**Background**

A maker of solar modules needs a tabber stringer: a machine that solders flat copper ribbon from the front of each silicon cell to the back of the next, making series strings. One operator feeds it, inspects the strings and takes them away. We expect to build 120 machines a year.

**Goals**

- Solder 1,000 cells an hour into strings of twelve, with 2 mm between cells.
- Sort out damaged cells before soldering.
- Run at least 40 minutes between refills of cells.
- Show the operator both faces of each string, turning it by at least 90°, between 0.85 and 1.35 m above the floor.
- Joints peel at no less than 1 N per mm of ribbon width, and no more than 0.3% of good cells break.

**Constraints**

- Cells: 156 mm square, 0.2 mm thick, with two busbars 78 mm apart.
- Ribbon: tinned copper, 2 x 0.15 mm, on 6 kg reels of 300 mm diameter, 44 mm wide, bore 25 mm.
- Cells arrive 200 to a box. The boxes are 180 mm long, 218 mm wide over the base and 80 mm high, with a 60 mm window in each wall. Empty boxes must come back out.
- Flux: alcohol-based, no-clean.
- Floor space: 9.5 x 3.0 m with doors shut, including anything that swings out in use. Height: 2.5 m.
- Mass: 2,200 kg at most.
- Supplies: 400 V three-phase with neutral, 25 A; air at 6 bar through G1/2; a 150 mm extraction duct overhead.
- Factory hall, 15 to 35 °C.
- Openings in guards follow ISO 13857. Every operator position has an emergency stop.

**Design reasoning**

**What 3.6 seconds a cell means**

At 1,000 cells an hour, each station has 3.6 s for a cell. The line advances one pitch each time, 156 + 2 = 158 mm. A string is 12 x 158 - 2 = 1,894 mm long.

The cells set the loads. One weighs 11 g (156 x 156 x 0.2 mm at 2.33 g/cm³), so breakage matters more than strength. The largest process force is cutting two ribbons: 2 x 2 x 0.15 mm² at about 200 MPa is 120 N.

**Fitting the line into 9.5 m**

Cells are laid at one station, soldered further on, and parted 12.5 pitches (1,975 mm) after layup. An outer table then holds a whole string. Ribbon comes from upstream.

| Choice | Taken | Rejected, and why |
|---|---|---|
| Cell infeed | Beside the ribbon feed | Behind it: the 2,150 mm conveyor makes 8.6 m into 10.7 m |
| Cell handling | Two robots of 700 mm reach | One: the box and the layup place are 1,489 mm apart, more than its 1,400 mm circle |
| Pressing the ribbons | A frame that travels with each cell | Pins on the lamp head: ribbons lie loose for three pitches before the lamps, and joints are released as the head rises |
| Deck plates | Aluminium, 15 mm, 260 kg | Steel of equal thickness: 756 kg, taking the 1,800 kg estimate to about 2,300 kg |

**Inspecting and laying cells**

The loading robot takes a cell from the first box and lays it on a lit table under a camera. Bad cells go to two reject boxes. The layup robot carries good ones to the line. An air-driven stop enters the next box's window and holds the queue back. Empty boxes return on a sloping roller track.

They come out through a collar that stands 130 mm off the guard. Without it the lower reel's rim would be about 770 mm from the opening, and ISO 13857 asks 850. From the collar's mouth the rim is 596 mm across the machine and 620 mm along it: √(596² + 620²) = 860 mm.

**Ribbon without slack**

Two servo-driven reels feed floating rollers and a flux bath. A leading gripper draws the ribbons, a trailing clamp closes, and both travel over the cell. The cut pieces are 301 mm long: they start 13 mm inside the laid cell's leading edge and reach the far edge of the next one.

The shear has a 25 mm cylinder: 0.6 MPa x 491 mm² = 295 N against 120 N. A holding clamp keeps the supply ends while the trailing arm backs off, baring 20 mm of ribbon. The gripper takes 7 mm of that.

**Holding cells flat while they are hot**

A perforated PTFE glass-cloth belt, 100 mm wide, slides over four heated plates at 80, 160, 140 and 110 °C. Each cell covers twelve 3 mm holes: 85 mm² x 0.012 MPa = 1 N, nine times its weight.

Two plain belts beside it carry the hold-down frames. Each frame has twelve spring fingers of about 0.2 N, 2.4 N in all. The frame weighs 4.4 N, so it stays down. It is ferritic 430 stainless, so magnets can lift it. It comes off five pitches after soldering, and a return belt takes it back.

Six 500 W lamps form two banks, one preheating a cell while the other solders the one ahead of it. Raising a cell from 160 to 220 °C takes 11 g x 0.7 J/gK x 60 K = 460 J. A bank gives 1,500 W.

The hottest plate grows 395 mm x 23e-6 x 140 K = 1.3 mm between its fixings. One screw fixes it, and shoulder screws in slots with 4 mm of travel let it grow.

**Parting and turning the string**

A 1.2 mm blade cuts in the 2 mm gap. Its 20 mm cylinder gives 188 N.

Twelve cups on a beam lift the string 97 mm and turn it 105°. A cell's corner swings 88 mm from the axis. Lifted, it clears the belt by 50 mm; unlifted, it would hit it. There is one air lift at each end. If one leads by its full stroke the beam tilts about 3°, so it hangs in a universal joint and a spherical bearing.

**Pieces for 120 machines a year**

This volume doesn't pay for moulds or dies, so most pieces are sawn, laser-cut or machined.

| Pieces | Material | Process, and what it asks |
|---|---|---|
| Base, guard and table frames | S235 tube | Sawn, jig-drilled, welded, powder coated; square ends |
| Doors, panels, roof | DC01 sheet | Laser-cut; folded ones have relieved corners |
| Decks | Aluminium tooling plate | Portal milled; bought flat |
| Conveyor sides, puller arms and posts | 6061-T6 | Milled, anodised; bearing seats masked |
| Heated plates | 6061-T6 | Milled, gun-drilled, hard anodised |
| Hold-down frames, springs | 430; 301 spring strip | Laser-cut; frames milled, springs bent; staked together |
| Upper jaws, blades | D2 | Milled, hardened, ground; 0.5 mm root radii |
| Lower jaw, anvils | 42CrMo4 | Induction hardened at the edges, so threads stay soft |
| Flux bath | 316 | Laser-cut, folded, TIG-welded tight |
| Ribbon rollers | Acetal | Turned, grooved, reamed |
| Panes | Polycarbonate | Routed, bonded on elastic tape |

Robots, servos, cylinders, rails, lamps, heaters, belts, blower, switchgear and levelling feet are bought.

**Order of assembly**

1. Weld, coat and level the base; fit the decks.
2. Build the suction conveyor, the datum of the line. Endless belts go on before the sides close.
3. Add frame return, lamp head, fume hood, puller, flux bath, reels, infeed, vision and robots.
4. Fit switchgear and air set, and lay their lines.
5. Lower the glazed guard. The sill under the outlet belongs to the base, so the guard passes the conveyor.
6. Fit box tunnel, outlet screen, exhaust plenum, roof with its fan, and pendant.
7. Bring up the finished table and screw the cutter to the base. Close the last roof sheet and the panels.

**Check against the brief**

| Target | Verdict |
|---|---|
| 1,000 cells an hour | Missed as sequenced: the listed moves and 0.2 s of light add up to 7.0 s, about 510 an hour, before the layup robot picks up the frame and places it |
| Twelve cells, 2 mm gap | Layout met; gap accuracy to be tested |
| Damaged cells sorted out | Camera and reject boxes provided; detection to be tested |
| 40 minutes between refills | Met: 4 x 200 cells last 48 minutes at the target rate |
| Both faces, 90°, 0.85 to 1.35 m | Met: 105°; belt at 0.96 m, turned string below 1.19 m |
| Peel force, breakage | To be tested |
| Given cells, ribbon, reels, boxes | Met; box bases have 2 mm a side between the conveyor's sides |
| 9.5 x 3.0 x 2.5 m | Met: 8.60 x 2.72 x 2.23 m, with the pendant at its widest swing |
| 2,200 kg | To be weighed: estimate 1,800 kg, though a rough sum of the parts gives about 2,025 kg |
| 400 V, 25 A | Met: about 20 A on the fullest phase; lamps 3.0, heaters 3.2, robots 2.4, servos 2, 24 V supply 0.5 and blower 0.4 make 11.5 kW, 17 A a phase if evenly shared |
| Air and duct connections | Met: G1/2 and 150 mm |
| No-clean flux | Missed: the bath is 316, but has no extraction of its own; vapour to be tested |
| 15 to 35 °C | To be tested |
| ISO 13857 | Met: box inlet by an 860 mm tunnel; empty-box exit by a collar whose mouth is 860 mm from the lower reel's rim, where 850 is asked; string outlet by a 6.5 mm slot 207 mm from the blade, where 20 is asked |
| Emergency stops | Met: pendant, loading end, cutter, turner; the turner's two-hand control must bring its own |

**Weak spots I accept or must close**

None of the changes called for below is in the model yet: it still has the foot switch and the slow layup sequence, and lacks the separate frame handler, the two-hand control with its emergency stop, and the bath's extraction inlet with its flow switch.

- Speed depends on overlapping moves. The layup robot makes two trips per cell, and its vertical strokes alone take about 1.6 s at 1 m/s. Moving the frames with a separate handler is the next step. That leaves most of the 7.0 s, so the ribbons must also be laid while the robot fetches the next cell, and a timed cycle must show 3.6 s at the layup station before release.
- The blade has 0.4 mm on each side in the gap, after 1,975 mm of travel. The errors of laying, belt travel and heat have to be added up; if they exceed 0.4 mm, a sensor must find each gap and correct the belt's stop. Strings also leave without free ribbon tails. The buyer has yet to say whether his next process can join them; if not, the gap between strings and the ribbons there must be longer.
- The robots' quills could reach about 170 mm past the rear glazing. Only their safety-rated controllers prevent it. The safe zones end 100 mm inside the guard; the arms' stopping distance must be measured against that, and hard stops added if it is longer.
- The turner works outside the guard, on a momentary foot switch. Its lifts come down at 0.5 bar, but the turning motion needs its own risk assessment. Before release a two-hand control with its own emergency stop must replace the foot switch, so far off that no hand reaches the beam before it stops; its stopping time has to be measured.
- The flux bath is about 1.2 m from the fume hood's canopy, so alcohol vapour must be measured. Before release the bath needs its own extraction inlet, with a flow switch that cuts lamps and heaters if the draught fails; this takes air from the hood, whose pull on the solder fumes must then be measured too. The inlet's place, its duct and its air flow have to be worked out.
- Only 38 mm separates the suction and return conveyors. The return conveyor must come off to change a heater.

design.py (build123d, millimetres) builds the pieces and their assembly, and ends with product, the parts list, where each made piece names the folder of its shop programs. Part 1 of 13:

FILE: design.py
"""Solar cell tabber stringer: 156 mm cells, two ribbons, lamp soldering on suction belts, string turner on an outer table.

x runs across the machine, y along it, and the work flows toward -y. The origin lies on the floor under the enclosure's corner at the outfeed end.
"""
import math
from contextlib import contextmanager

from build123d import *


X, Y, Z = Vector(1, 0, 0), Vector(0, 1, 0), Vector(0, 0, 1)
V = Vector
CUT = Mode.SUBTRACT
STANDING = (Align.CENTER, Align.CENTER, Align.MIN)

# ======================================================================================================================
# SIZES
# ======================================================================================================================

# ---- The work and the line
CELL, CELL_T, CELL_GAP, STRING_CELLS = 156, 0.2, 2, 12
PITCH = CELL + CELL_GAP
RIBBON_W, RIBBON_T, RIBBON_X = 2, 0.15, 39  # two busbars, 78 apart
LINE_X, BELT_Z = 410, 960
LAY_Y = 1880  # where each cell is laid on the belts
LAMP_Y, LIFT_OFF_Y = LAY_Y - 3.5 * PITCH, LAY_Y - 9 * PITCH

# ---- Materials and finishes
S235, DC01, ALU, ALU_SHEET, STAINLESS, TOOL_STEEL = "mild steel S235", "steel DC01", "aluminium 6061-T6", "aluminium 5052-H32", "stainless steel 304", "tool steel D2"
ALLOY_STEEL = "alloy steel 42CrMo4"  # for hardened pieces whose threads must stay soft
PAINT, DOOR_PAINT, DARK_PAINT = "#cfcfd5 paint", "#bcbcc0 paint", "#45464c paint"
ANODISED, DARK_ANODISED, HARD_ANODISED = "aluminium", "#4a4a50 anodised", "#5a5650 anodised"

# ---- Screws: coarse pitch, clearance hole, counterbore, ISO 4762 head and key, ISO 7380 head, height and key
THREAD_PITCH = {3: 0.5, 4: 0.7, 5: 0.8, 6: 1, 8: 1.25, 10: 1.5, 12: 1.75, 13.16: 1.337, 16: 2, 20.96: 1.814, 22: 1.5, 25: 1.5}
CLEARANCE = {3: 3.4, 4: 4.5, 5: 5.5, 6: 6.6, 8: 9, 10: 11}
COUNTERBORE = {3: 6, 4: 7.5, 5: 10, 6: 11, 8: 14, 10: 18}
CAP_HEAD = {3: (5.5, 2.5), 4: (7, 3), 5: (8.5, 4), 6: (10, 5), 8: (13, 6), 10: (16, 8)}
BUTTON_HEAD = {4: (7.6, 2.2, 2.5), 5: (9.5, 2.75, 3), 6: (10.5, 3.3, 4)}
G_QUARTER, G_HALF = 13.16, 20.96  # ISO 228 pipe threads
SCREW_LENGTHS = (5, 6, 8, 10, 12, 16, 20, 25, 30, 35, 40, 45, 50, 55, 60, 65, 70, 80, 90, 100, 110, 120, 130, 140, 150)

# ---- Bought units, to their catalogues
BEARING_6001, BEARING_6805 = (12, 28, 8, 17.1), (25, 37, 7, 28.8)  # bore, outside, width, inner ring's shoulder
SEAT_GRIP = 0.02  # N7 seats of outer rings
LEAD_IN, ROOT_R = 0.5, 0.5  # the chamfer of seats and journals; the inside corners of hardened pieces
PROXIMITY_NOSE, PROXIMITY_L, PROXIMITY_GAP = 18.5, 50, 0.8  # M8 x 1: the face stands so far before the locknut
SERVO_SQ, SERVO_BOLTS, SERVO_SPIGOT, SERVO_FLANGE, SERVO_SHAFT, SERVO_SHAFT_L = 60, 70, 50, 7.5, 14, 30  # 60 flange
SERVO_200W, SERVO_400W, SERVO_400W_BRAKE = 80, 100, 140  # length behind the flange
GEAR_L, GEAR_FLANGE, GEAR_SPIGOT_H, GEAR_SHAFT, GEAR_SHAFT_L = 98, 6, 7, 16, 37  # planetary gearbox 60, ratio 20
SHAFT_FLAT, PULLEY_FLAT_L = 1, 12
RAIL_15 = dict(w=15, h=15, pitch=60, screw=4, sink=5.3, top=28, gap=4.3, wide=34, long=61.4, holes=(26, 26), deep=5)
RAIL_MINI_15 = dict(w=15, h=10, pitch=40, screw=3, sink=4.5, top=16, gap=4, wide=32, long=42, holes=(20, 25), deep=4)
GUIDED = {  # guided air cylinders by bore: body, length at no stroke, plate, guide rods, body screws, plate screws
    12: dict(body=(58, 26), length=29, plate=(56, 22, 8), rods=(8, 41), fix=(4, 23), holes=(4, 48, 14)),
    20: dict(body=(83, 36), length=37, plate=(81, 30, 10), rods=(12, 54), fix=(5, 31), holes=(5, 70, 18)),
    25: dict(body=(93, 42), length=37.5, plate=(91, 38, 10), rods=(13, 64), fix=(5, 38), holes=(6, 78, 0)),
    32: dict(body=(112, 48), length=38, plate=(110, 44, 12), rods=(20, 78), fix=(6, 45), holes=(8, 96, 30)),
}
GUIDED_GAP, PISTON_T, AIR_MPA = 2, 6, 0.6
PLAIN_BUSH_PLAY, BALL_BUSH_PLAY = 0.05, 0.015  # round a guide rod
PULLEY_TEETH, PULLEY_OD, PULLEY_FLANGE, PULLEY_HUB, PULLEY_L, PULLEY_MID = 20, 30.7, 36, 26, 28, 18  # HTD 5M
TOOTHED_W, TOOTHED_T, TOOTHED_PITCH = 15, 1.7, 5
BUFFER_D, CUP_H, MAGNET_D, MAGNET_H = 20, 21, 25, 20
FLAT_CUP_D, FLAT_CUP_GIVE, CHUCK_D, CHUCK_H = 20, 0.5, 60, 19.5  # a cell on the cups' ribs stays 1 under the chuck
SHOULDER_SCREW = {6: (5, 9.5, 10, 4.5, 3), 8: (6, 11, 13, 5.5, 4)}  # ISO 7379 by shoulder: thread and its length, head and its height, key
FOOT_D, FOOT_H, FOOT_STEM, FOOT_TOP, FOOT_NUT = 155, 34, 16, 135, 14.8  # M16 stem

# ---- Infrared lamp, to its data sheet
INFRARED_LAMP_L = 227  # length over the caps
INFRARED_LAMP_HEAT = 165  # heated length
INFRARED_LAMP_D = 11  # tube diameter
INFRARED_LAMP_CW = 15  # cap's width
INFRARED_LAMP_CH = 9  # cap's height
INFRARED_LAMP_CL = 20  # cap's length

# ---- Bellows suction cup, to its data sheet
BELLOWS_D = 20  # lip diameter, free
BELLOWS_H = 18  # height of the rubber
BELLOWS_NECK = 4.5  # height of the neck
BELLOWS_WALL = 1.5  # wall thickness at the neck
BELLOWS_POST = 4.5  # diameter of the spigot that holds the cup
BELLOWS_FOLDS = 1  # full folds above the lip: 1 is sold as 1.5 folds, 2 as 2.5
BELLOWS_FOLD = 18.4  # diameter of the folds
BELLOWS_DT = 5  # thread diameter, major
BELLOWS_PITCH = 0.8  # thread pitch
BELLOWS_LT = 4.5  # thread length
BELLOWS_HEX = 8  # width across flats
BELLOWS_HEX_H = 3  # height of the hexagon
BELLOWS_BORE = 2.2  # suction bore

# ---- Side channel blower, to its data sheet
BLOWER_D = 246  # ring housing diameter
BLOWER_H = 128  # axis above the foot
BLOWER_B = 75  # ring housing width
BLOWER_AC = 138  # motor diameter
BLOWER_L = 256  # overall length along y
BLOWER_PX = 90  # ports apart along x
BLOWER_PZ = 39  # ports above the foot
BLOWER_PY = 218  # ports' faces, along y
BLOWER_PD = 41.91
BLOWER_FA = 205  # foot holes apart along x
BLOWER_FB = 83  # foot holes apart along y
BLOWER_K = 10  # foot holes

# ---- Emergency stop button, to its data sheet
STOP_BUTTON_D = 22  # threaded body in the hole
STOP_BUTTON_COLLAR = 29.5  # collar diameter
STOP_BUTTON_COLLAR_H = 11  # collar height
STOP_BUTTON_HEAD = 40  # mushroom head diameter
STOP_BUTTON_HEAD_H = 19  # head height
STOP_BUTTON_RISE = 39  # head's top above the panel, without a key
STOP_BUTTON_TRAVEL = 5  # travel to the latch
STOP_BUTTON_KEY_D = 0  # lock barrel in the head, 0 for twist release
STOP_BUTTON_PANEL = 2  # panel thickness that it is drawn for
STOP_BUTTON_MAX_PANEL = 5  # thickest panel
STOP_BUTTON_NUT = 29  # fixing ring diameter
STOP_BUTTON_NUT_H = 6  # fixing ring height
STOP_BUTTON_DEEP = 47  # depth behind the panel's front, without solder tabs
STOP_BUTTON_BLOCK_W = 10  # width of one contact block
STOP_BUTTON_BLOCK_L = 38  # length of the contact blocks
STOP_BUTTON_BLOCKS = 2  # contact blocks side by side
STOP_BUTTON_SCREW = 5.5  # head of a terminal screw, turned from behind (0: solder tabs)
STOP_BUTTON_TERM_W = 0  # solder tab's width (0: screw terminals)
STOP_BUTTON_TERM_T = 0  # solder tab's thickness
STOP_BUTTON_TERM_L = 0  # solder tab's length

# ---- Base
WIDTH, LENGTH, HEIGHT = 1400, 5200, 2000
BASE_Z0, BASE_Z1 = 100, 750
LEG, LEG_WALL, FOOT_PLATE_T = 80, 4, 12
BASE_RAIL, BEARER = (60, 100, 4), (60, 60, 4)  # across, high, wall
DOOR_BAY = 1840
PANEL_BAY = LENGTH - 4 * LEG - 2 * DOOR_BAY
DOOR_BAY_Y = (LEG + DOOR_BAY / 2, LENGTH - LEG - DOOR_BAY / 2)
LEG_Y = (LEG / 2, 1.5 * LEG + DOOR_BAY, LENGTH - 1.5 * LEG - DOOR_BAY, LENGTH - LEG / 2)
SET_BACK = LEG - BASE_RAIL[0]  # the rails behind the doors
DOOR_BAY_CLEAR, PANEL_BAY_CLEAR = WIDTH - LEG - BASE_RAIL[0], WIDTH - 2 * BASE_RAIL[0]
FLOOR_T, FLOOR_Z = 2.5, BASE_Z0 + BASE_RAIL[1]
DECK_T, DECK_W, DECK_SCREW_X = 15, 1276, 600
DECK_Z = BASE_Z1 + DECK_T
DECKS = {  # from, to, and the bearers under each plate
    "Soldering deck": (LEG + 2, LEG_Y[1] - 0.5, (200, 1000, 1760)),
    "Layup deck": (LEG_Y[1] + 0.5, LEG_Y[2] - 0.5, (2040, 3080)),
    "Supply deck": (LEG_Y[2] + 0.5, LENGTH - LEG - 2, (3400, 4200, 5000)),
}
SKIN, DOOR_GAP, DOOR_OPEN = 1.5, 3, 110
BASE_DOOR = (DOOR_BAY / 2 - 1.5 * DOOR_GAP, 618, 18)
BASE_DOOR_Z, BASE_HINGE_PITCH, SEAL_H = 412, 145, 24
LATCH_IN, LATCH_HOLE, LATCH_TURN = 32, 22, 90
DOOR_POST, DOOR_POST_OFF, DOOR_CATCH_OFF, CAM_PLAY = (10, 50), 10, 20, 0.2  # from the line where two doors meet
DECK_EYE, DECK_EYE_IN, CABLE_HOLE_BEVEL = 12, (30, 430), 2  # tapped holes for lifting eyes
PANEL_H, PANEL_KNOB_PITCH, PANEL_KNOB_Z = 640, 480, 255
PANEL_Z = (BASE_Z0 + BASE_Z1) / 2
END_HATCH_W = 580
HINGE_OUT, HINGE_LEAF, HINGE_L = 8, 24, 60

# ---- Switchgear and air set in the base
GEAR_PLATE_X, GEAR_PLATE_Y, GEAR_PLATE_L, GEAR_PLATE_T = 380, 980, 1660, 2.5
GEAR_PLATE_H, HANGER_D = 440, 20
HANGER_L = BASE_Z1 - BEARER[1] - FLOOR_Z - GEAR_PLATE_H
DIN_RAIL_L, DIN_RAIL_H, DIN_RAIL_Z = 1500, 7.5, 517  # EN 60715 top hat rail 35 x 7.5
RAIL_DEVICES = {  # width, height, depth, and the length of rail that each takes
    "Terminal strip": (160, 56, 47, 162), "Main breaker": (54, 85, 78, 56), "Contactor": (45, 85, 102.5, 46), "Circuit breaker": (53.4, 85, 73.5, 54),
    "Blower starter": (22.5, 100, 114, 25), "Heater relay": (22.5, 100, 110, 35), "Power supply": (85, 125, 133.5, 105), "Fuse terminal strip": (160, 76, 80, 162),
    "Safety relay": (22.5, 100, 120.5, 25), "Controller": (130, 100, 75, 131), "Input output module": (70, 100, 75, 71), "Temperature module": (70, 100, 75, 71),
}
DRIVE_ROW_Y, DRIVE_ROW_Z = range(400, 820, 60), 294
WIRE_DUCT, WIRE_DUCT_Y, WIRE_DUCT_Z = (40, 60, 1.5), (165, 1730), {1: 620, -1: 415}  # wide, deep, wall; above and below the rail
POWER_OUT, CONTROL_OUT = 20, 46  # how far from the plate the mains and the 24 V wires run
BOARD, BOARD_AT, BOARD_HOLES, BOARD_STANDOFF = (220, 100, 2), (1530, 300), (104, 44), 10
BOARD_PLUG_Y, BOARD_INPUT_X, BOARD_OUTPUT_X = 42, [s * (13 + 14.5 * k) for s, ks in ((-1, (3, 2, 1, 0)), (1, (0, 1, 2, 3))) for k in ks], (74, 89)
BOARD_SUPPLY_X, BOARD_RIBBON_AT = -85, (-87, 24)
MAIN_SWITCH, MAIN_SWITCH_Z, MAIN_SWITCH_HOLES, MAINS_GLAND_X, MAINS_CABLE_D = (78, 140, 90), 610, 156, 22, 14.8
AIR_INLET_AT, AIR_UNIT_Y, AIR_UNIT_PORTS, DUMP_VALVE_X = (780, 300), 4112, (-77, 139), 108
VENT_W, VENT_CUT, VENT_FRONT, VENT_BACK, VENT_FAN = 204, 177, 24, 105, 115  # the filter fan, to its data sheet
VENT_AT = (600, 85)  # the fan sits low at one end of its panel, the outlet high at the other
EARTH_STUD_L, CLINCH_STUD_L, RING_T = 16, 18, 1
SERVO_DRIVE, SERVO_DRIVE_HOLES, ROBOT_CONTROLLER = (40, 168, 170), 156, (380, 340, 170)
BLOWER_AT, BLOWER_PAD, AIR_PLATE_Y, AIR_PLATE_L = (500, 2480), (240, 120, 12), 3800, 900
FILTER_SPIGOT_AT, SUCTION_HOSE_Z, SUCTION_HOSE_R, HOSE_LAP = (80, 160), 520, 130, 25  # the spigot's end, above and behind the blower's inlet
FILTER_SPIGOT = (BLOWER_AT[0] - BLOWER_PX / 2, BLOWER_AT[1] - BLOWER_B - 20 - BLOWER_FB / 2 + BLOWER_PY + FILTER_SPIGOT_AT[1], FLOOR_Z + BLOWER_PAD[2] + BLOWER_PZ + FILTER_SPIGOT_AT[0])

# ---- What the four conveyors share
ROLLER_D, ROLLER_FACE, BELT_T, PLAIN_BELT_W, SLIDER_T = 50, 220, 1, 200, 2.5
TRACKING_D, TRACKING_PLAY = 51.8, 0.2  # collars that keep a belt in its lane
ROLLER_Z = BELT_Z - BELT_T - ROLLER_D / 2
SIDE_IN, SIDE_T, SIDE_H = 111, 20, 70
SIDE_MID, SIDE_OUT = SIDE_IN + SIDE_T / 2, SIDE_IN + SIDE_T
DRIVE_END, IDLER_END, TAKE_UP, BED_SHORT = 35, 40, 12, 30  # the sides past the rollers; the idler's slot; the bed short of them
AXLE_D = 16
CONVEYOR_POST = (2 * SIDE_OUT, 20, ROLLER_Z - SIDE_H / 2 - DECK_Z)
POST_ARCH, POST_ARCH_R = (180, 80), 12  # for the suction manifold
BELT_STOP, BELT_STOP_GAP, BELT_STOP_RELIEF = (2 * SIDE_OUT - 2, 30, 10), 1.5, (150, 12, 9)  # over the sides; over the belt; wide, deep, radius
NEST_PLAY, NEST_HORN, NEST_LEAD, NEST_R = 0.3, 35, (6, 22), 3.5  # each side of a frame; the horns' length; their lead-in, across and along
SHORT_BELT_CENTRES, LONG_BELT_CENTRES = 300, 600  # toothed belts of 140 and 260 teeth

# ---- Suction conveyor
CUTTER_Y = LAY_Y - (STRING_CELLS + 0.5) * PITCH  # a gap between two cells stops here at every index
MAIN_DRIVE_Y, MAIN_IDLER_Y = CUTTER_Y + 56, 2160
SUCTION_BELT_W, FRAME_BELT_W, BELT_GAP = 100, 34, 22  # the middle belt carries cells and ribbons, the outer two the frames
BELT_GAP_X, FRAME_BELT_X = (SUCTION_BELT_W + BELT_GAP) / 2, (SUCTION_BELT_W + FRAME_BELT_W) / 2 + BELT_GAP
SUCTION_LANES = ((-FRAME_BELT_X, FRAME_BELT_W), (0, SUCTION_BELT_W), (FRAME_BELT_X, FRAME_BELT_W))
SUCTION_ROWS, SUCTION_ROW_X, SUCTION_PITCH, SUCTION_HOLE = 3, 26, PITCH / 4, 2.5  # a cell covers twelve holes: 1 N at 120 mbar
BELT_HOLE, BELT_HOLES, SUCTION_GROOVE, RIBBON_GROOVE = 3, 116, (5, 1, 455), (3, 0.12)  # grooves: width, depth, centres
BED_W, BED_T, INSULATION = 214, 20, 4
BED_PIN, BED_PIN_SUNK, BED_GROWTH = (6, 20), 4.2, 4  # shoulder screws, and their slots' travel: the hottest plate grows 1.3 between them
BED_Z = BELT_Z - BELT_T - BED_T
ZONE, ZONES, ZONE_GAP, COOLING_L = 3 * PITCH, 4, 2, 224
ZONE_Y, ZONE_CELSIUS = [LAY_Y - k * ZONE for k in range(ZONES)], (80, 160, 140, 110)
COOLING_Y = ZONE_Y[-1] - (ZONE + COOLING_L + ZONE_GAP) / 2
STRIP_Y = (COOLING_Y - COOLING_L / 2, LAY_Y + (ZONE - ZONE_GAP) / 2)
SUCTION_BOX, HEATER_D, HEATER_L, HEATER_BUSH = (190, ZONE - 10, 14), 10, 200, 10
CHANNEL_W, CHANNEL_END, BOX_FLOOR, HEATER_HEAD, HEATER_HEX = 16, 7, 3, 27.5, 15
SUCTION_PIPE, SUCTION_OUTLET, PIPE_SEAT = (18, 1.5, 124), (40, 2, 70), 2  # diameter, wall, length
MANIFOLD, MANIFOLD_L, OUTLET_Y, GROMMET_HOLE = (50, 50, 3), (ZONES - 1) * ZONE + 100, 1850, 24
GROMMET_SQUEEZE, VACUUM_SWITCH_Y, VACUUM_SWITCH_L = 0.5, 1500, 34

# ---- Hold-down frames, their return conveyor and the shuttle
HOLD_FRAME, HOLD_LIFT, HOLD_FOOT, MAGNET_X = (200, 100, 5), 3, 18, 92  # the magnets stand outside a cell's edges
HOLD_RIM, COMB_T, COMB_SPINE, FINGERS, FINGER_W, FINGER_PITCH, FINGER_FOOT = 8, 0.3, 20, 6, 3, 14, 6  # six fingers on each ribbon
COMB_STUD, COMB_STUD_HEAD, COMB_STUD_PITCH = 3, (4.5, 1), 56
FINGER_FREE = 3  # degrees further than it sits: each finger presses with 0.2 N, and the frame weighs 4.4 N
HOLD_TOP = BELT_Z + HOLD_LIFT + HOLD_FRAME[2]
RETURN_X, RETURN_Y = 710, (370, 1970)
SHUTTLE_STROKE, PICK_STROKE = RETURN_X - LINE_X, 30
BRIDGE, BRIDGE_X, BRIDGE_Z, BRIDGE_POST = (770, 15, 160), 615, 1075, 40
RODLESS, RODLESS_Z, RODLESS_SLIDE = (460, 25, 50), 1115, (100, 40, 90)
BRIDGE_FACE = LIFT_OFF_Y - GUIDED[20]["body"][1] / 2 - RODLESS_SLIDE[1]
SHUTTLE_CHAIN, SHUTTLE_CHAIN_R, SHUTTLE_CHAIN_RUN = (19, 41), 38, 330

# ---- Lamp head and fume hood
LAMP_BOX, LAMP_TOP, LAMP_STROKE = (234, 330, 90), 1075, 50
LAMPS, LAMP_PITCH, LAMP_Z, REFLECTOR_W, CLIP_T = 6, 52, 1010, 200, 0.4
LAMP_TERMINALS, LAMP_COVER, LAMP_COVER_Y, LAMP_BUSH, CABLE_NOTCH = (64, 58, 34), (234, 76, 35), LAMP_Y - 126, (12, 9), (14, 18)
LAMP_AIR_BOX, LAMP_AIR_Y, LAMP_AIR_SLOT = (224, 94, 24), LAMP_Y + 113, (80, 8)
LAMP_FAN, LAMP_FAN_H, LAMP_FAN_BORE, LAMP_FAN_HOLES = 80, 25, 76, 71.5
LAMP_LIFT_X, LAMP_ARM, LAMP_COLUMN = 229, (300, 120, 12), (20, 100, 295)
FUME_HOOD, FUME_HOOD_AT, FUME_POST = (610, 400, 130), (545, 900, 1235), (15, 80, 460)
CANOPY, CANOPY_PORT = (320, 295, 80), (290, 56)  # over the soldering lamps, and its opening into the hood
DUCT_D, DUCT_AT, COLLAR_L, COLLAR_WALL = 150, (620, 860), 50, 2

# ---- Ribbon puller
PULL_X, PULL_Y, PULL_BED, PULL_BED_Z, PULL_LIFT = 172, 2035, (200, 780, 15), 937, 10
PULL_RAIL_X, PULL_BELT_X, PULL_LIFT_Y = 22, 67, 183
LEAD_TIP_Y, LEAD_RANGE, SHEAR_Y, TRAIL_RANGE = 1822, (-10, 432), 2266, (-155, 0)
STUB, GRIP = 20, 7  # the ribbon that is bared before the shear, and how much of it the gripper takes
LEAD_RAIL_L, TRAIL_RAIL_L = 510, 215
SADDLE, ARM_T, ARM_H, ARM_END_X = (52, 60, 10), 10, 57, 480
ARM_Z = PULL_BED_Z + PULL_BED[2] + RAIL_15["top"] + SADDLE[2]
BELT_BACK = PULL_BELT_X - PULL_RAIL_X - PULLEY_OD / 2 - TOOTHED_T  # from a rail's middle to its belt
RIBBON_Z, JAW_W, JAW_T, LIP_T, JAW_STROKE, JAW_REACH, BLADE_RELIEF = 975, 100, 6, 3, 10, 15, 0.5
EDGE_BEVEL, EDGE_DROP, SHEAR_PLAY, RIBBON_GUIDE, GUIDE_MOUTH = 30, 2, 0.03, (RIBBON_W + 2 * ROOT_R, 5), 6
JAW_OPEN = JAW_STROKE - 1  # a jaw meets its lip with 1 of the cylinder's stroke in hand
SHEAR_BORE, SHEAR_T, SHEAR_EDGE = 25, 10, 12  # 295 N against the 120 N that two ribbons take; the edge, from the cylinder's axis
JAW_WELLS = {"Upper jaw": (8, 4.5), "Shear blade": (11, 7)}  # for the screws' heads
CLAMP_T, CLAMP_L, CLAMP_SQUEEZE, CLAMP_TEETH, TOOTH_GROOVE = 8, 36, 0.1, 6, (3.2, 2.2)  # the grooves take HTD 5M teeth
HOLD_ARM_Y, HOLD_ARM_X, HOLD_ARM_FOOT = 2390, 160, 60
JAW_CYLINDER_Y, SHEAR_CYLINDER_Y = [(GUIDED[size]["body"][1] + ARM_T) / 2 for size in (12, SHEAR_BORE)]  # from the middle of an arm
LEAD_ARM_Y, TRAIL_ARM_Y = LEAD_TIP_Y - JAW_REACH - JAW_CYLINDER_Y, SHEAR_Y + SHEAR_EDGE + SHEAR_CYLINDER_Y

# ---- Flux bath, straightener and reels
FLUX_Y, FLUX_BATH, FLUX_Z, FLUX_ROD, FLUX_ROD_Y, FLUX_DIP = 2750, (130, 220, 62), 925, 12, 80, 26
FLUX_CHEEK, FLUX_END_H, FLUX_END_IN = (12, 190, 226), 42, 4
FLUX_LID_LIP, FLUX_WIPER, WIPER_SQUEEZE, DRAIN_D = 11, (120, 10, 12), 0.3, 14
STAND_T, STRAIGHTENER, STRAIGHTENER_Y = 20, (420, 700), 3775
STRAIGHTENER_CORNERS, REEL_COLUMN_CORNERS = ((180, 400), (40, 40)), ((90, 150), (90, 150))  # how much of each top corner is cut off, along y and z
GUIDE_D, GUIDE_ROOT, GUIDE_L, FLOAT_L, GROOVE_W, GUIDE_BORE = 44, 38, 40, 12, 2.6, 8.1
GUIDES = {"entry": (3900, 1420), "exit": (3800, 1420), "feed": (3650, RIBBON_Z + GUIDE_ROOT / 2)}
FLOAT_Y, FLOAT_Z, FLOAT_STROKE, FLOAT_RAIL_L, FLOAT_PLATE, FLOAT_DROP = 3850, 1130, 160, 210, (70, 32, 6), 34
REEL_COLUMN, REEL_Y, REEL_Z = (300, 805), 4550, {-1: 1390, 1: 1020}
REEL_D, REEL_W, REEL_BORE, REEL_COIL = 300, 44, 25, 240

# ---- Robots
ROBOT_X, ROBOT_Z = 1000, 1100
ROBOT_Y = {"layup": 1600, "loading": 2800}
UPPER_ARM, FOREARM, QUILL_D, QUILL_STROKE, SHOULDER_RANGE, ELBOW_RANGE = 400, 300, 20, 200, 132, 145
ROBOT_BASE_H, ROBOT_MAST, ROBOT_FOOT, ROBOT_FOOT_HOLES = 180, 460, (180, 180, 14), 150
UPPER_ARM_Z, FOREARM_Z, SPLINE_NUT_Z, QUILL_END = (181, 240), (241, 420), (225, 330), 135  # above the robot's foot
PEDESTAL, PEDESTAL_FOOT, PEDESTAL_TOP = (120, 120, 5), (220, 220, 15), (190, 190, 15)
HEAD_PLATE, HEAD_CUPS, HEAD_HUB = (210, 84, 8), (38, 30), (50, 76)
HEAD_WAIST, QUILL_BORE, HUB_WINDOW, DISTRIBUTOR, DISTRIBUTOR_X = (104, 36), 14, 24, (16, 36, 22), 64
HEAD_Z = BELT_Z + CELL_T + QUILL_STROKE + CUP_H
PARKED = (124, -35)

# ---- Cell infeed and vision station
INFEED_X, INFEED_Y, PICK_Y, BOXES = 750, (2980, 5060), 3330, 4
CELL_BOX, CELL_BOX_BASE, CELL_STACK = (180, 180, 80), (218, 8), 40
BOX_WINDOW, BOX_GAP = 60, 2  # in each wall; how far the escapement sets the queue back from the box at the stop
ESCAPE_STROKE, ESCAPE_Z, ESCAPE_FINGER = 30, 993, (81, 30, 10)
ESCAPE_NOSE, ESCAPE_RAMP, ESCAPE_IN = (30, 20), (4, 5), 8  # wide, long; across, along; how far it enters a box's window
ESCAPE_Y = PICK_Y + CELL_BOX[1] + BOX_GAP + (BOX_WINDOW - ESCAPE_NOSE[0]) / 2
TRACK_AT, TRACK_L, TRACK_SLOPE, TRACK_LEGS = (1180, 3230, 985), 1900, 3.5, (300, 1600)  # for empty boxes: its upper end, on the rollers
TRACK_SIDE_H, TRACK_ROLLER, TRACK_PITCH = 36, 20, 50
SIDE_LIP = ROLLER_Z + SIDE_H / 2 - BELT_Z
TUNNEL, INLET_APRON = (226, 860, 80), (216, 96, 3)  # inside; ISO 13857 asks 850 behind an opening up to 120 high
VISION_Y, BACKLIGHT, REJECT_AT, REJECT_TRAY = 2200, (200, 200, 66), (740, 2520), (280, 420, 20)
POST_TOP = DECK_Z + CONVEYOR_POST[2]
CAMERA_X, CAMERA_Z, CAMERA_TUBE, CAMERA_FOOT = 1270, 1860, (50, 50, 3), (110, 110, 12)

# ---- Guard
SILL, TOP_RAIL, MULLION, WIDE_POST, ROOF_BAR = (60, 60, 3), (60, 100, 3), (40, 80, 3), (150, 50, 3), (60, 60, 3)
CORNER_POST = (LEG, LEG, 3)
WINDOW_Z0, WINDOW_Z1 = BASE_Z1 + SILL[1], HEIGHT - TOP_RAIL[1]
WINDOW_H, WINDOW_Z = WINDOW_Z1 - WINDOW_Z0, (WINDOW_Z0 + WINDOW_Z1) / 2
MULLION_Y, WIDE_POST_X = (1400, 2990, 4580), 1005
BAYS = list(zip((LEG, *[y + MULLION[1] / 2 for y in MULLION_Y]), (*[y - MULLION[1] / 2 for y in MULLION_Y], LENGTH - LEG)))
SHORT_DOOR_W, LONG_DOOR_W = [(end - start) / 2 - 1.5 * DOOR_GAP for start, end in BAYS[:2]]
GLAZED_H, GLAZED_DEEP, GLAZED_T, STILE, PANE_T, PANE_LAP = WINDOW_H - 8, 20, 2, 36, 4, 12
TAPE_T, TAPE_IN = 1.5, 1  # the glazing tape takes up the panes' growth when warm
HANDLE_IN, HANDLE_PITCH, GUARD_HINGE_Z = 13, 100, 380
REBATE, REBATE_IN, OUTLET_TOP, INLET = 22, 12, 1088, (226, 92)  # the strip that a fixed pane is bonded to; the string's and the boxes' openings
SIDE_WINDOW = (BAYS[3][1] - BAYS[3][0], WINDOW_H, 0)  # width, height, and the height of plain sheet under the pane
OUTLET_WINDOW = (WIDE_POST_X - WIDE_POST[0] / 2 - LEG, WINDOW_Z1 - OUTLET_TOP, 0)
NARROW_WINDOW = (WIDTH - LEG - WIDE_POST_X - WIDE_POST[0] / 2, WINDOW_H, 250)
INLET_WINDOW = (WIDTH - 2 * LEG, WINDOW_H, 340)
INLET_Y = LENGTH - REBATE_IN - GLAZED_T
TRACK_RUN = (INLET_Y - TRACK_AT[1]) / math.cos(math.radians(TRACK_SLOPE))
INLET_SILLS = {INFEED_X: BELT_Z - 1, TRACK_AT[0]: round(TRACK_AT[2] - TRACK_RUN * math.sin(math.radians(TRACK_SLOPE))) + 5}  # the second stops the empty boxes
INLET_STOP_AT = (965, 1090)  # x and z of the stop button at the loading end
EXIT_COLLAR_L = 130  # the empty boxes' exit: its mouth is 860 from the lower reel's rim, and ISO 13857 asks 850
OUTLET_SCREEN, OUTLET_SCREEN_Z, SCREEN_PLAY = (OUTLET_WINDOW[0] + 60, 288, 6), WINDOW_Z0 + 2, 3  # clear, round the conveyor
ROOF_Z = HEIGHT + SKIN
ROOFS = dict(zip(("Fan roof", "Pendant roof", "Beacon roof", "End roof"), zip((0, *MULLION_Y), (*MULLION_Y, LENGTH))))
BEACON_AT = (85, 3120)

# ---- Exhaust
PLENUM, PLENUM_X, PLENUM_Y0 = (650, 1070, 278), 395, 300
FAN_BOX, FAN_AT, FAN_D, FAN_H, FAN_HOLES = (250, 250, 180), (560, 850), 172, 51, 162

# ---- Pendant, in the arm's own frame: x from the screen toward the pivot, the screen facing -y
PIVOT_AT, ARM_ANGLE, ARM_SWING, SCREEN_SWING = (470, 2230), -37.5, (-5, 80), (-45, 45)
SWING_TUBE, SWING_REACH, SWING_Z = (60, 60, 4), 1300, 2090
SWING_TIES = (1000, 700, 400)  # from the pivot
PIVOT_PAD, PIVOT_D, PIVOT_BORE, BUSH_D, BUSH_FLANGE, SOCKET_D = (180, 180, 12), 50, 34, 56, (70, 3), 80
ROOF_FLANGE, SCREEN_FLANGE, SCREEN_SOCKET_H = (150, 12, 42), (116, 8, 35), 50  # diameter, thickness, half the screws' square
ROOF_STOP_Z, SCREEN_STOP_Z = -45, 30  # the stop screws, from the arm's underside and the pendant's top
PENDANT, PENDANT_TOP = (480, 440, 130), 1665
PENDANT_T, PENDANT_BACK_DEEP, PENDANT_DOUBLER, DROP_PLATE_T = 2, 14, (140, 100, 6), 6
HMI, HMI_CUT, HMI_UP = (415, 310), (396, 291), 42  # 15 inch touch panel
HMI_GLASS, HMI_GLASS_AT, HMI_GLASS_ROOM = (332, 222, 1), (0, -11, -6), 1.5
BUTTON_X, BUTTON_DOWN = (-170, -90, 0, 90), 165
BOW, BOW_D = (85, 300), 20
KEY_SHELF, KEY_SLOPE, KEY_DROP, KEYBOARD = (480, 230), 15, 40, (450, 170, 24)

# ---- Outer table, and its shelf toward the enclosure
TABLE_W, TABLE_Y0, TABLE_Y1, TABLE_Z, TABLE_TOP_T = 500, -3220, -760, 820, 8
TABLE_TUBE, TABLE_RAIL = (40, 40, 3), (40, 50, 3)
TABLE_LEG = TABLE_TUBE[0]
TABLE_FOOT_Z, LOW_RAIL_Z = 68, 108
SHELF_Y1, SHELF_Z = -40, 535

# ---- Outfeed conveyor
OUT_DRIVE_Y, OUT_IDLER_Y, OUT_SIDE_H = CUTTER_Y - 54, -3110, 50
OUT_POST_Y, OUT_POST_D = (-1288, -2012, -2736), 28
OUT_BED_L = (OUT_DRIVE_Y - OUT_IDLER_Y - 1) / 2 - BED_SHORT  # two lengths, end to end
OUT_MOTOR_Z, MOTOR_TAKE_UP = ROLLER_Z - SHORT_BELT_CENTRES, 8  # the gearmotor slides in slots to tension its belt

# ---- String cutter
CUTTER_STROKE, CUTTER_TOP = 30, 1090
CHEEK_T, CHEEK_Y0, CHEEK_FOOT_Y1, CHEEK_Y1, CHEEK_R = 15, -290, -110, -12, 9
CHEEK_NOSE_Z, DOCK_Z, GEARBOX_ROOM = (BASE_Z1 + 4, BASE_Z1 + 50), BASE_Z1 + 28, 66  # the noses are screwed to the base's sill
CUTTER_BEAM, ANVIL = (2 * SIDE_OUT, 15, 80), (2 * SIDE_OUT, 28, 24)
BLADE_BAR, BLADE_T, BLADE_DROP, BLADE_NECK, BLADE_PLAY, ANVIL_SLOT = (110, 28, 8), 1.2, 17, (3, 7), 0.05, (3, 6)
HOOD_Y, HOOD_SLOT, BELT_GUARD_OUT = (-302, -7), 6.5, 42  # ISO 13857 asks 20 behind a slot up to 8 high: the blade is 207 in
CUTTER_HOOD = (380, HOOD_Y[1] - HOOD_Y[0], CUTTER_TOP + SKIN - BELT_Z - HOOD_SLOT)

# ---- String turner
BEAM, BEAM_Y0, BEAM_Y1 = (40, 40, 3), -2795, -865
TURN_Z, TURN_ANGLE, LIFT_STROKE = BELT_Z + CELL_T + CUP_H + BEAM[1] / 2, 105, 100
CUP_PRESS = 3  # the lifts go so much further when the cups have met the cells
LIFT_RANGE = (-CUP_PRESS, LIFT_STROKE - CUP_PRESS)
LIFT_Y = {"drive": -2860, "idle": -790}  # the faces that carry the rails
LIFT_COLUMN, LIFT_COLUMN_X = (86, 20, 265), 233
LIFT_RAIL_L, LIFT_RAIL_X, LIFT_RAIL_Z = 160, 252, 947
LIFT_PLATE_T, LIFT_PLATE_X, LIFT_PLATE_Z = 12, (215, 275), (875, 969, 1080)
LIFT_ROD_X, LIFT_ROD_OUT, LIFT_LUG = 235, 70, (36, 45, 20)
COMPACT_SQ, COMPACT_L, COMPACT_HOLES, COMPACT_ROD, COMPACT_NOSE = 47, 144, 32.5, 12, 7  # ISO 21287, 32 x 100
BEAM_PLUG_L, PLUG_FLAT_L, UNIVERSAL_D, UNIVERSAL_L, UNIVERSAL_BORE_L = 20, 16, 32, 68, 22  # DIN 808
SPHERICAL, SPHERICAL_CLEAR, JOURNAL_PLAY, JOURNAL_FLOAT = (12, 22, 10), 19, 0.03, 4  # with one lift up and one down the beam tilts 3 degrees, and the journal draws back 2.5
TURN_HOOD, TURN_HOOD_X, TURN_HOOD_TOP, HOOD_VENT, HOOD_VENT_PITCH = (250, 240, 88), 475, 1084, (55, 5), 9
CHAIN_X, CHAIN_Y, CHAIN_R, CHAIN_LINK, CHAIN_Z = 250, -3000, 48, (18, 26), (850, 985, 1195)  # fixed end, moving end, middle of the bend
END_GUARD, END_GUARD_Y = (410, 146, 60), -3185
GAUGE_AT, HAND_VALVE_AT = (-162, 42), (30, -25)
VALVE_BLOCK, VALVE_BLOCK_Y = (60, 130, 45), (-2650, -1190)
TERMINAL_BOX, FOOT_SWITCH, FOOT_SWITCH_AT = (300, 150, 200), (125, 220, 80), (92, -965, 0)
STOP_STATION, STOP_STATION_HOLES = (38, 72, 36), 88
LEG_STOP_Z, TURNER_STOP_AT = 735, (590, -2790)  # the table's two emergency stops

# ---- Hoses and cables
VACUUM_HOSE_D, MAIN_HOSE_D, SUPPLY_HOSE_D, AIR_HOSE_D, SMALL_HOSE_D, SERVO_CABLE_D = 16, 12, 8, 6, 4, 9
EJECTOR, EJECTOR_AT = (30, 70, 36), (245, -947)
HOSE_UP, HOSE_CLIP_Y, ELBOW_Y, ELBOW_REACH = 30, (-1360, -1550), -1965, 34
SOCKET_OUT, FOOT_SOCKET, AIR_SOCKET, TABLE_SOCKET = 14, (125, 238), (240, 238), (300, 310)  # x and z on the end panel
OUTFEED_SOCKET, TURN_SOCKET = (600, 610), (680, 610)
SHELF_HOLE_AT, SHELF_HOLE_D = (250, -430), 60
TRAY, TRAY_LIP, TRAY_Y, TRAY_Z = (150, 60, 1), 25, (860, 4760), 625  # under the deck, behind the front rails
SIGNAL_TRAY, SIGNAL_TRAY_X, SIGNAL_TRAY_Y = (100, 25, 1), 95, (140, 3540)  # on the floor, behind the doors
PULL_CHAIN_X, PULL_CHAIN_RUNS = 560, (255, 30)  # between the suction and return conveyors
MOUNT_H, TIE_HOLE = 5, 4.5
FREE_LENGTHS = {  # of each line, from one end or hold to the next
    "Cup vacuum hose": [775, 191, 383], "Table air hose": [475, 485, 402, 480], "Table valve loom": [515, 515, 275, 290, 230, 250], "Table valve cable": [635],
    "Drive lift up hose": [385], "Drive lift down hose": [385], "Drive lift reed cable": [270], "Idle lift up hose": [430], "Idle lift down hose": [430], "Idle lift reed cable": [330],
    "Ejector hose": [190], "Cutter loom": [500, 290, 500, 725, 660], "Release hose": [1030, 725, 800], "Gauge hose": [265], "Table cable": [560], "Cutter stop cable": [205],
    "Turner stop cable": [265, 550, 560, 495, 490], "Outfeed motor cable": [685], "Turn motor cable": [405, 640, 603, 603, 553, 570, 829, 165, 185], "Foot switch cable": [1260],
    "Belt motor cable": [1305], "Leading motor cable": [440, 500, 530], "Trailing motor cable": [490, 1450, 490], "Lower reel cable": [665, 3250, 455],
    "Upper reel cable": [300, 980, 3550, 420], "Robot 1 cable": [1550], "Robot 2 cable": [2180], "Return roller cable": [605, 505, 260],
    "Infeed roller cable": [475, 300, 530, 830, 645], "Fan cable": [600, 720, 370, 725, 1380, 545, 250], "Lamp lift hoses": [540, 1706, 420], "Puller lift 1 hoses": [380, 1324, 415],
    "Puller lift 2 hoses": [380, 977, 410], "Shuttle loom": [290, 805, 450, 295, 105, 1914, 405, 600],
    "Frame pick loom": [325, 314, 309, 285, 915, 400, 325, 105, 1982, 405, 620, 335, 135, 115, 540, 135, 115, 540], "Escapement hoses": [1505, 72, 400], "Clamp hoses": [1195, 976, 330],
    "Shear hoses": [1280, 928, 330], "Holding clamp hoses": [735, 768, 400], "Gripper loom": [295, 424, 300, 645, 1228, 325, 1105], "Lamp lift reed cable": [845],
    "Holding reed cable": [1065, 170, 555], "Vacuum switch cable": [585],
    "Sensor loom": [780, 800, 524, 355, 1045, 305, 985, 300, 1610, 295, 1080, 295, 1120, 295, 410, 220, 425, 225, 515, 210, 485, 210], "Robot 1 hoses": [1075, 680, 1646, 335],
    "Layup head loom": [1035, 52, 80, 160, 165], "Layup cup hose 1": [93], "Layup cup hose 2": [190], "Layup cup hose 3": [190], "Layup cup hose 4": [93],
    "Robot 2 hoses": [1075, 710, 484, 370], "Loading head loom": [1030, 52, 80], "Loading cup hose 1": [93], "Loading cup hose 2": [190], "Loading cup hose 3": [190],
    "Loading cup hose 4": [93], "Layup magnet loom": [1960, 175, 190],
    "Heater loom": [270, 270, 480, 270, 365, 365, 535, 105, 225, 505, 225, 210, 190, 410, 165, 285, 280, 105, 225, 515, 225, 790, 105, 225, 225, 755],
    "Lamp line leads": [123, 41, 52, 41, 52, 41, 52, 41, 52, 41, 90], "Lamp neutral leads": [123, 41, 52, 41, 52, 41, 52, 41, 52, 41, 90],
    "Lamp loom": [64, 420, 195, 195, 345, 430, 190, 250, 300, 255, 505, 240],
    "Mains loom": [70, 56, 56, 56, 56, 56, 56, 56, 49, 49, 49, 49, 49, 49, 49, 71, 154, 51, 46, 50, 54, 54, 54, 40, 30, 35, 35, 35, 35, 35, 158, 105, 70, 70, 45, 55, 45, 55, 45, 55,
        55, 46, 55, 48, 55, 45, 55, 45, 48, 48, 48, 48, 48, 48, 48, 70, 70, 50, 43, 26, 34, 17, 43, 53, 54, 54, 19, 35, 25, 14, 30, 35, 35, 35, 35, 35, 48, 60, 113, 396],
    "Upper control loom": [61, 49, 49, 49, 128, 58, 78, 101, 116],
    "Lower control loom": [44, 55, 44, 55, 44, 44, 44, 44, 47, 47, 47, 47, 47, 47, 47, 35, 60, 48, 47, 48, 102, 17, 43, 60, 60, 60, 60, 14, 30, 35, 35, 35, 35, 35, 232, 74, 154, 78,
        126, 91],
    "Drive bus cable": [415, 510], "Drive 7 patch cable": [125], "Drive 6 patch cable": [125], "Drive 5 patch cable": [125], "Drive 4 patch cable": [125], "Drive 3 patch cable": [125],
    "Drive 2 patch cable": [125], "Board supply cable": [415], "Board ribbon": [207], "Mains cable": [210], "Main switch cable": [420, 785, 1075, 305, 325],
    "Inlet stop cable": [535, 825, 825, 330, 1075, 290, 815, 315], "Robot 1 mains cable": [775, 245], "Robot 2 mains cable": [555, 245], "Blower cable": [640, 1055, 255],
    "Cabinet fan cable": [935, 515, 250], "Base earth wire": [390], "Guard earth wire": [760, 840], "Table earth wire": [130], "Air inlet hose": [1165], "Valve supply hose": [160],
    "Table feed hose": [640, 2670, 360], "Valve cable": [680, 1000, 555], "Pressure switch cable": [385, 555, 1550, 390], "Dump valve cable": [775, 1650, 510],
    "Foot switch link": [300, 950, 355], "Drive 2 link": [770, 300], "Drive 3 link": [850, 355], "Table link loom": [390, 820, 420, 540],
    "Pendant loom": [175, 240, 90, 135, 150, 255, 175, 85, 1010, 303, 303, 785, 250, 640, 385, 365, 1150, 660, 295, 505, 275], "Keyboard cable": [350],
    "Guard loom": [1649, 183, 1454, 1649, 183, 1454, 1385, 895, 485, 365, 365, 1085, 500, 300, 555, 255], "Camera loom": [385, 365, 365, 790, 545, 270, 660, 280, 855],
    "Robot bus cable": [570, 270], "Robot bus link": [765], "Robot stop cable": [545, 365], "Robot stop link": [720],
}


# ======================================================================================================================
# FEATURES THAT MANY PIECES SHARE
# ======================================================================================================================
PIECES, PLACES, HOLES, SLOTS, WALLS, DUCT_GAPS = {}, {}, {}, {}, {}, {}


def made(name, material, finish, wall=math.inf, **more):
    """Enters a piece that the shop makes in the parts list; wall is the thickness of sheet, plate or tube that is tapped through."""
    WALLS[name] = wall
    PIECES[name] = {"folder": name.lower().replace(" ", "_").replace("-", "_"), "material": material, "finish": finish, **more}
    return lambda function: function


def bought(name, sold_as, material, finish, grams, **more):
    """Enters a bought piece in the parts list."""
    PIECES[name] = {"bought": sold_as, "material": material, "finish": finish, "grams": grams, **more}
    return lambda function: function


def thread(d, start, end, male=True, pitch=None):
    return {"male": male, "d": d, "pitch": pitch or THREAD_PITCH[d], "from": [round(v, 3) for v in start], "to": [round(v, 3) for v in end]}


def facing(at, z=Z, x=None):
    """The place at a point whose own z, and x, point the given ways."""
    return Location(Plane(V(at), x_dir=x if x is not None else (Y if abs(z.X) > 0.99 else X - z * z.X), z_dir=z))


def block(x0, x1, y0, y1, z0, z1, mode=Mode.ADD):
    """A pad, or a pocket, between these faces."""
    with Locations(((x0 + x1) / 2, (y0 + y1) / 2, (z0 + z1) / 2)):
        Box(abs(x1 - x0), abs(y1 - y0), abs(z1 - z0), mode=mode)


def boss(d, length, at=(0, 0, 0), way=Z, mode=Mode.ADD):
    """A round boss that starts at a point."""
    with Locations(facing(at, way)):
        Cylinder(d / 2, length, align=STANDING, mode=mode)


def bore(d, depth, at=(0, 0, 0), way=Z):
    boss(d, depth, at, way, CUT)


def seat_bore(d, depth, at=(0, 0, 0), way=Z):
    """A bore for a bearing, shaft or spigot, with its lead-in."""
    bore(d, depth, at, way)
    with Locations(facing(at, way)):
        Cone(d / 2 + LEAD_IN, d / 2, LEAD_IN, align=STANDING, mode=CUT)


def turned(*profile, mode=Mode.ADD):
    """Revolves a profile of (radius, z) about z."""
    with BuildSketch(Plane.XZ) as section:
        Polygon(*profile, align=None)
    revolve(section.sketch, Axis.Z, mode=mode)


def screw_holes(name):
    """Drills, counterbores and taps a piece for the fastenings that the layout gives it."""
    for (d, depth), mouths in HOLES.get(name, {}).items():
        past = 0.01 * any(max(map(abs, way)) < 1 for _, way in mouths)  # a slanted hole runs clear of both faces
        with Locations(*[facing(V(at) - V(way) * past, V(way)) for at, way in mouths]):
            Cylinder(d / 2, depth + 2 * past, align=STANDING, mode=CUT)
    for wide, depth, at, way, travel in SLOTS.get(name, ()):
        with BuildSketch(Plane(at, x_dir=travel, z_dir=way)) as slot:
            SlotCenterToCenter(V(travel).length, wide)
        extrude(slot.sketch, amount=depth, mode=CUT)


def folded(outline, t, width, plane=Plane.XZ, radius=None):
    """Sheet folded along an open outline, with the metal on its left, and inside radius t; it reaches width / 2 to each side of the plane."""
    points, radius = [V(*p) for p in outline], radius or t
    ways = [(b - a).normalized() for a, b in zip(points, points[1:])]
    normals = [Z.cross(way) for way in ways]
    inner = [p + (m + n) * (t / (1 + m.dot(n))) for p, m, n in zip(points, normals[:1] + normals, normals + normals[-1:])]
    with BuildSketch(plane) as section:
        Polygon(*[(p.X, p.Y) for p in points + inner[::-1]], align=None)
        for k in range(1, len(points) - 1):
            left = ways[k - 1].cross(ways[k]).Z > 0
            for corner, r in ((points[k], radius + t * left), (inner[k], radius + t * (not left))):
                fillet(section.vertices().sort_by_distance(corner)[0], r)
    extrude(section.sketch, amount=width / 2, both=True)


def pan(w, h, depth, t):
    """Sheet w by h on z = 0 with its four edges folded up, relieved at the corners, and the flanges corner to corner."""
    for plane, across, along in ((Plane.XZ, w, h), (Plane.YZ, h, w)):
        folded([(-across / 2, depth), (-across / 2, 0), (across / 2, 0), (across / 2, depth)], t, along - 5 * t, plane)
    for s in (-1, 1):
        block(s * w / 2, s * (w / 2 - t), t + 0.2 - h / 2, h / 2 - t - 0.2, 2.5 * t, depth)
        block(t + 0.2 - w / 2, w / 2 - t - 0.2, s * h / 2, s * (h / 2 - t), 2.5 * t, depth)


def window(w, h, at=(0, 0), r=5, t=3):
    """A cut-out with round corners through the sheet that lies on z = 0."""
    with BuildSketch() as opening:
        with Locations(at):
            RectangleRounded(w, h, r)
    extrude(opening.sketch, amount=t, mode=CUT)


def box_tube(name, section, length):
    """A sawn length of hollow section (w along x, h along y, wall), from z = 0."""
    w, h, wall = section
    with BuildPart() as tube:
        with BuildSketch():
            RectangleRounded(w, h, 1.5 * wall)
            RectangleRounded(w - 2 * wall, h - 2 * wall, 0.5 * wall, mode=CUT)
        extrude(amount=length)
        screw_holes(name)
    return tube.part


def round_tube(d, wall, length):
    with BuildPart() as tube:
        boss(d, length)
        bore(d - 2 * wall, length)
    return tube.part


def drilled_plate(name, size):
    """A squared plate or bar that stands on z = 0, with its screw holes."""
    with BuildPart() as plate:
        Box(*size, align=STANDING)
        screw_holes(name)
    return plate.part


# ======================================================================================================================
# PIECES
# ======================================================================================================================

# ---- Standard parts and bought units
def hexagon(across_flats, z0, z1, mode=Mode.ADD):
    with BuildSketch(Plane.XY.offset(z0)) as section:
        RegularPolygon(across_flats / 2, 6, major_radius=False)
    extrude(section.sketch, amount=z1 - z0, mode=mode)


def make_cap_screw(d, length):
    head, key = CAP_HEAD[d]
    with BuildPart() as screw:
        turned((0, -length), (d / 2, -length), (d / 2, 0), (head / 2, 0), (head / 2, d), (0, d))
        hexagon(key, 0.45 * d, d, CUT)
    return screw.part


def make_button_screw(d, length):
    head, high, key = BUTTON_HEAD[d]
    with BuildPart() as screw:
        turned((0, -length), (d / 2, -length), (d / 2, 0), (head / 2, 0), (0.45 * head, 0.4 * high), (0.24 * head, high), (0, high))
        hexagon(key, 0.4 * high, high, CUT)
    return screw.part


def make_knob_screw(d, length):
    with BuildPart() as screw:
        turned((0, -length), (d / 2, -length), (d / 2, 0), (3 * d, 0), (3.3 * d, d), (3.3 * d, 2.5 * d), (2.8 * d, 3 * d), (0, 3 * d))
        with PolarLocations(3.9 * d, 6):
            Cylinder(d, 6 * d, mode=CUT)  # finger flutes
    return screw.part


def make_rivet(d, grip):
    head, high = 0.875 * d, 0.6 * d
    dome = (head ** 2 + high ** 2) / (2 * high)
    with BuildPart() as rivet:  # as set
        with BuildSketch(Plane.XZ):
            with BuildLine():
                Polyline((0, high), (0, -grip / 2), (d / 2, -grip / 2), (d / 2, 0), (head, 0))
                RadiusArc((0, high), (head, 0), dome)
            make_face()
        revolve(axis=Axis.Z)
        mirror(about=Plane.XY.offset(-grip / 2))
    return rivet.part


def make_set_screw(d, length):
    with BuildPart() as screw:
        boss(d, length, way=-Z)
        hexagon(d / 2, -d / 2, 0, CUT)
    return screw.part

def make_shoulder_screw(d, length):
    m, threaded, head, high, key = SHOULDER_SCREW[d]
    with BuildPart() as screw:  # the shoulder seats on z = 0
        turned((0, -threaded), (m / 2, -threaded), (m / 2, 0), (d / 2, 0), (d / 2, length), (head / 2, length), (head / 2, length + high), (0, length + high))
        hexagon(key, length + high - 0.75 * key, length + high, CUT)
    return screw.part


def bearing_ring(size, outer):
    d, outside, width, shoulder = size
    with BuildPart() as ring:
        boss(outside if outer else shoulder, width)
        bore(shoulder + 0.1 if outer else d, width)
    return ring.part


@bought("Idler bearing inner", "BEARING 6001", "bearing steel", "steel", 7)
def make_idler_bearing_inner():
    return bearing_ring(BEARING_6001, False)


@bought("Idler bearing outer", "BEARING 6001", "bearing steel", "steel", 15)
def make_idler_bearing_outer():
    return bearing_ring(BEARING_6001, True)


@bought("Drive bearing inner", "BEARING 6805", "bearing steel", "steel", 8)
def make_drive_bearing_inner():
    return bearing_ring(BEARING_6805, False)


@bought("Drive bearing outer", "BEARING 6805", "bearing steel", "steel", 14)
def make_drive_bearing_outer():
    return bearing_ring(BEARING_6805, True)


@bought("Levelling foot", "levelling foot 155, stem M16 x 100, 1500 kg", "cast iron", "#e8b010 paint", 1900, threads=[thread(FOOT_STEM, (0, 0, FOOT_H + 12), (0, 0, FOOT_TOP))])
def make_levelling_foot():
    with BuildPart() as foot:
        with BuildSketch(Plane.XZ):
            with BuildLine():
                Polyline((20, FOOT_H), (0, FOOT_H), (0, 0), (FOOT_D / 2, 0), (FOOT_D / 2, 12))
                RadiusArc((20, FOOT_H), (FOOT_D / 2, 12), 110)
            make_face()
        revolve(axis=Axis.Z)
        hexagon(24, FOOT_H, FOOT_H + 12)
        boss(FOOT_STEM, FOOT_TOP)
    return foot.part


@bought("Foot locknut", "ISO4032 M16", "steel", "zinc steel", 34)
def make_foot_locknut():
    with BuildPart() as nut:
        hexagon(24, 0, FOOT_NUT)
        bore(FOOT_STEM, FOOT_NUT)
    return nut.part


def servo_square(z0, z1, side=SERVO_SQ):
    with BuildSketch(Plane.XY.offset(z0)) as section:
        Rectangle(side, side)
        chamfer(section.vertices(), 3.6)
    extrude(section.sketch, amount=z1 - z0)


def servo_body(top, length):
    """Stator, encoder cover and the outlet of the one cable for power and encoder of a 60 flange motor, below z = top."""
    servo_square(top - length + 17, top)
    servo_square(top - length, top - length + 17, SERVO_SQ - 4)
    block(-9, 9, 0, SERVO_SQ / 2 + 9, top - length + 41, top - length + 59)


def servo_shaft(d, length):
    with BuildPart() as shaft:
        boss(d, length + 16, (0, 0, -16))
        boss(d + 8, 6, (0, 0, -16))  # bearing collar
        block(d / 2 - SHAFT_FLAT, d, -d, d, 8, length, CUT)  # flat for the set screw
    return shaft.part


def shaft_room(d, spigot):
    bore(d + 0.2, 16.1 + spigot, (0, 0, -16.1))
    bore(d + 8.2, 6.2, (0, 0, -16.1))


def gearmotor_case(name, motor_length):
    with BuildPart() as case:
        servo_square(-GEAR_FLANGE, 0)
        boss(SERVO_SPIGOT, GEAR_SPIGOT_H)
        boss(SERVO_SQ - 1, GEAR_L, way=-Z)
        servo_square(-GEAR_L, 18.5 - GEAR_L)
        servo_body(-GEAR_L, motor_length)
        shaft_room(GEAR_SHAFT, GEAR_SPIGOT_H)
        screw_holes(name)
    return case.part


def rail_section(size, length, play=0.0, mode=Mode.ADD):
    w, h = size["w"] / 2 + play, size["h"]
    half = [(w, -play), (w, 0.45 * h), (w - 2, 0.58 * h), (w - 2, 0.68 * h), (w, 0.8 * h), (w, h + play)]
    with BuildSketch(Plane.YZ) as section:
        Polygon(*half, *[(-y, z) for y, z in half[::-1]], align=None)
    extrude(section.sketch, amount=length / 2, both=True, mode=mode)


def profile_rail(name, size, length):
    with BuildPart() as rail:
        rail_section(size, length)
        screw_holes(name)
    return rail.part


def rail_carriage(name, size):
    with BuildPart() as carriage:
        block(-0.32 * size["long"] - 2, 0.32 * size["long"] + 2, -size["wide"] / 2, size["wide"] / 2, size["gap"], size["top"])
        block(-size["long"] / 2, size["long"] / 2, 0.5 - size["wide"] / 2, size["wide"] / 2 - 0.5, size["gap"], size["top"] - 1)  # end caps and wipers
        rail_section(size, size["long"], 0.1, CUT)
        screw_holes(name)
    return carriage.part
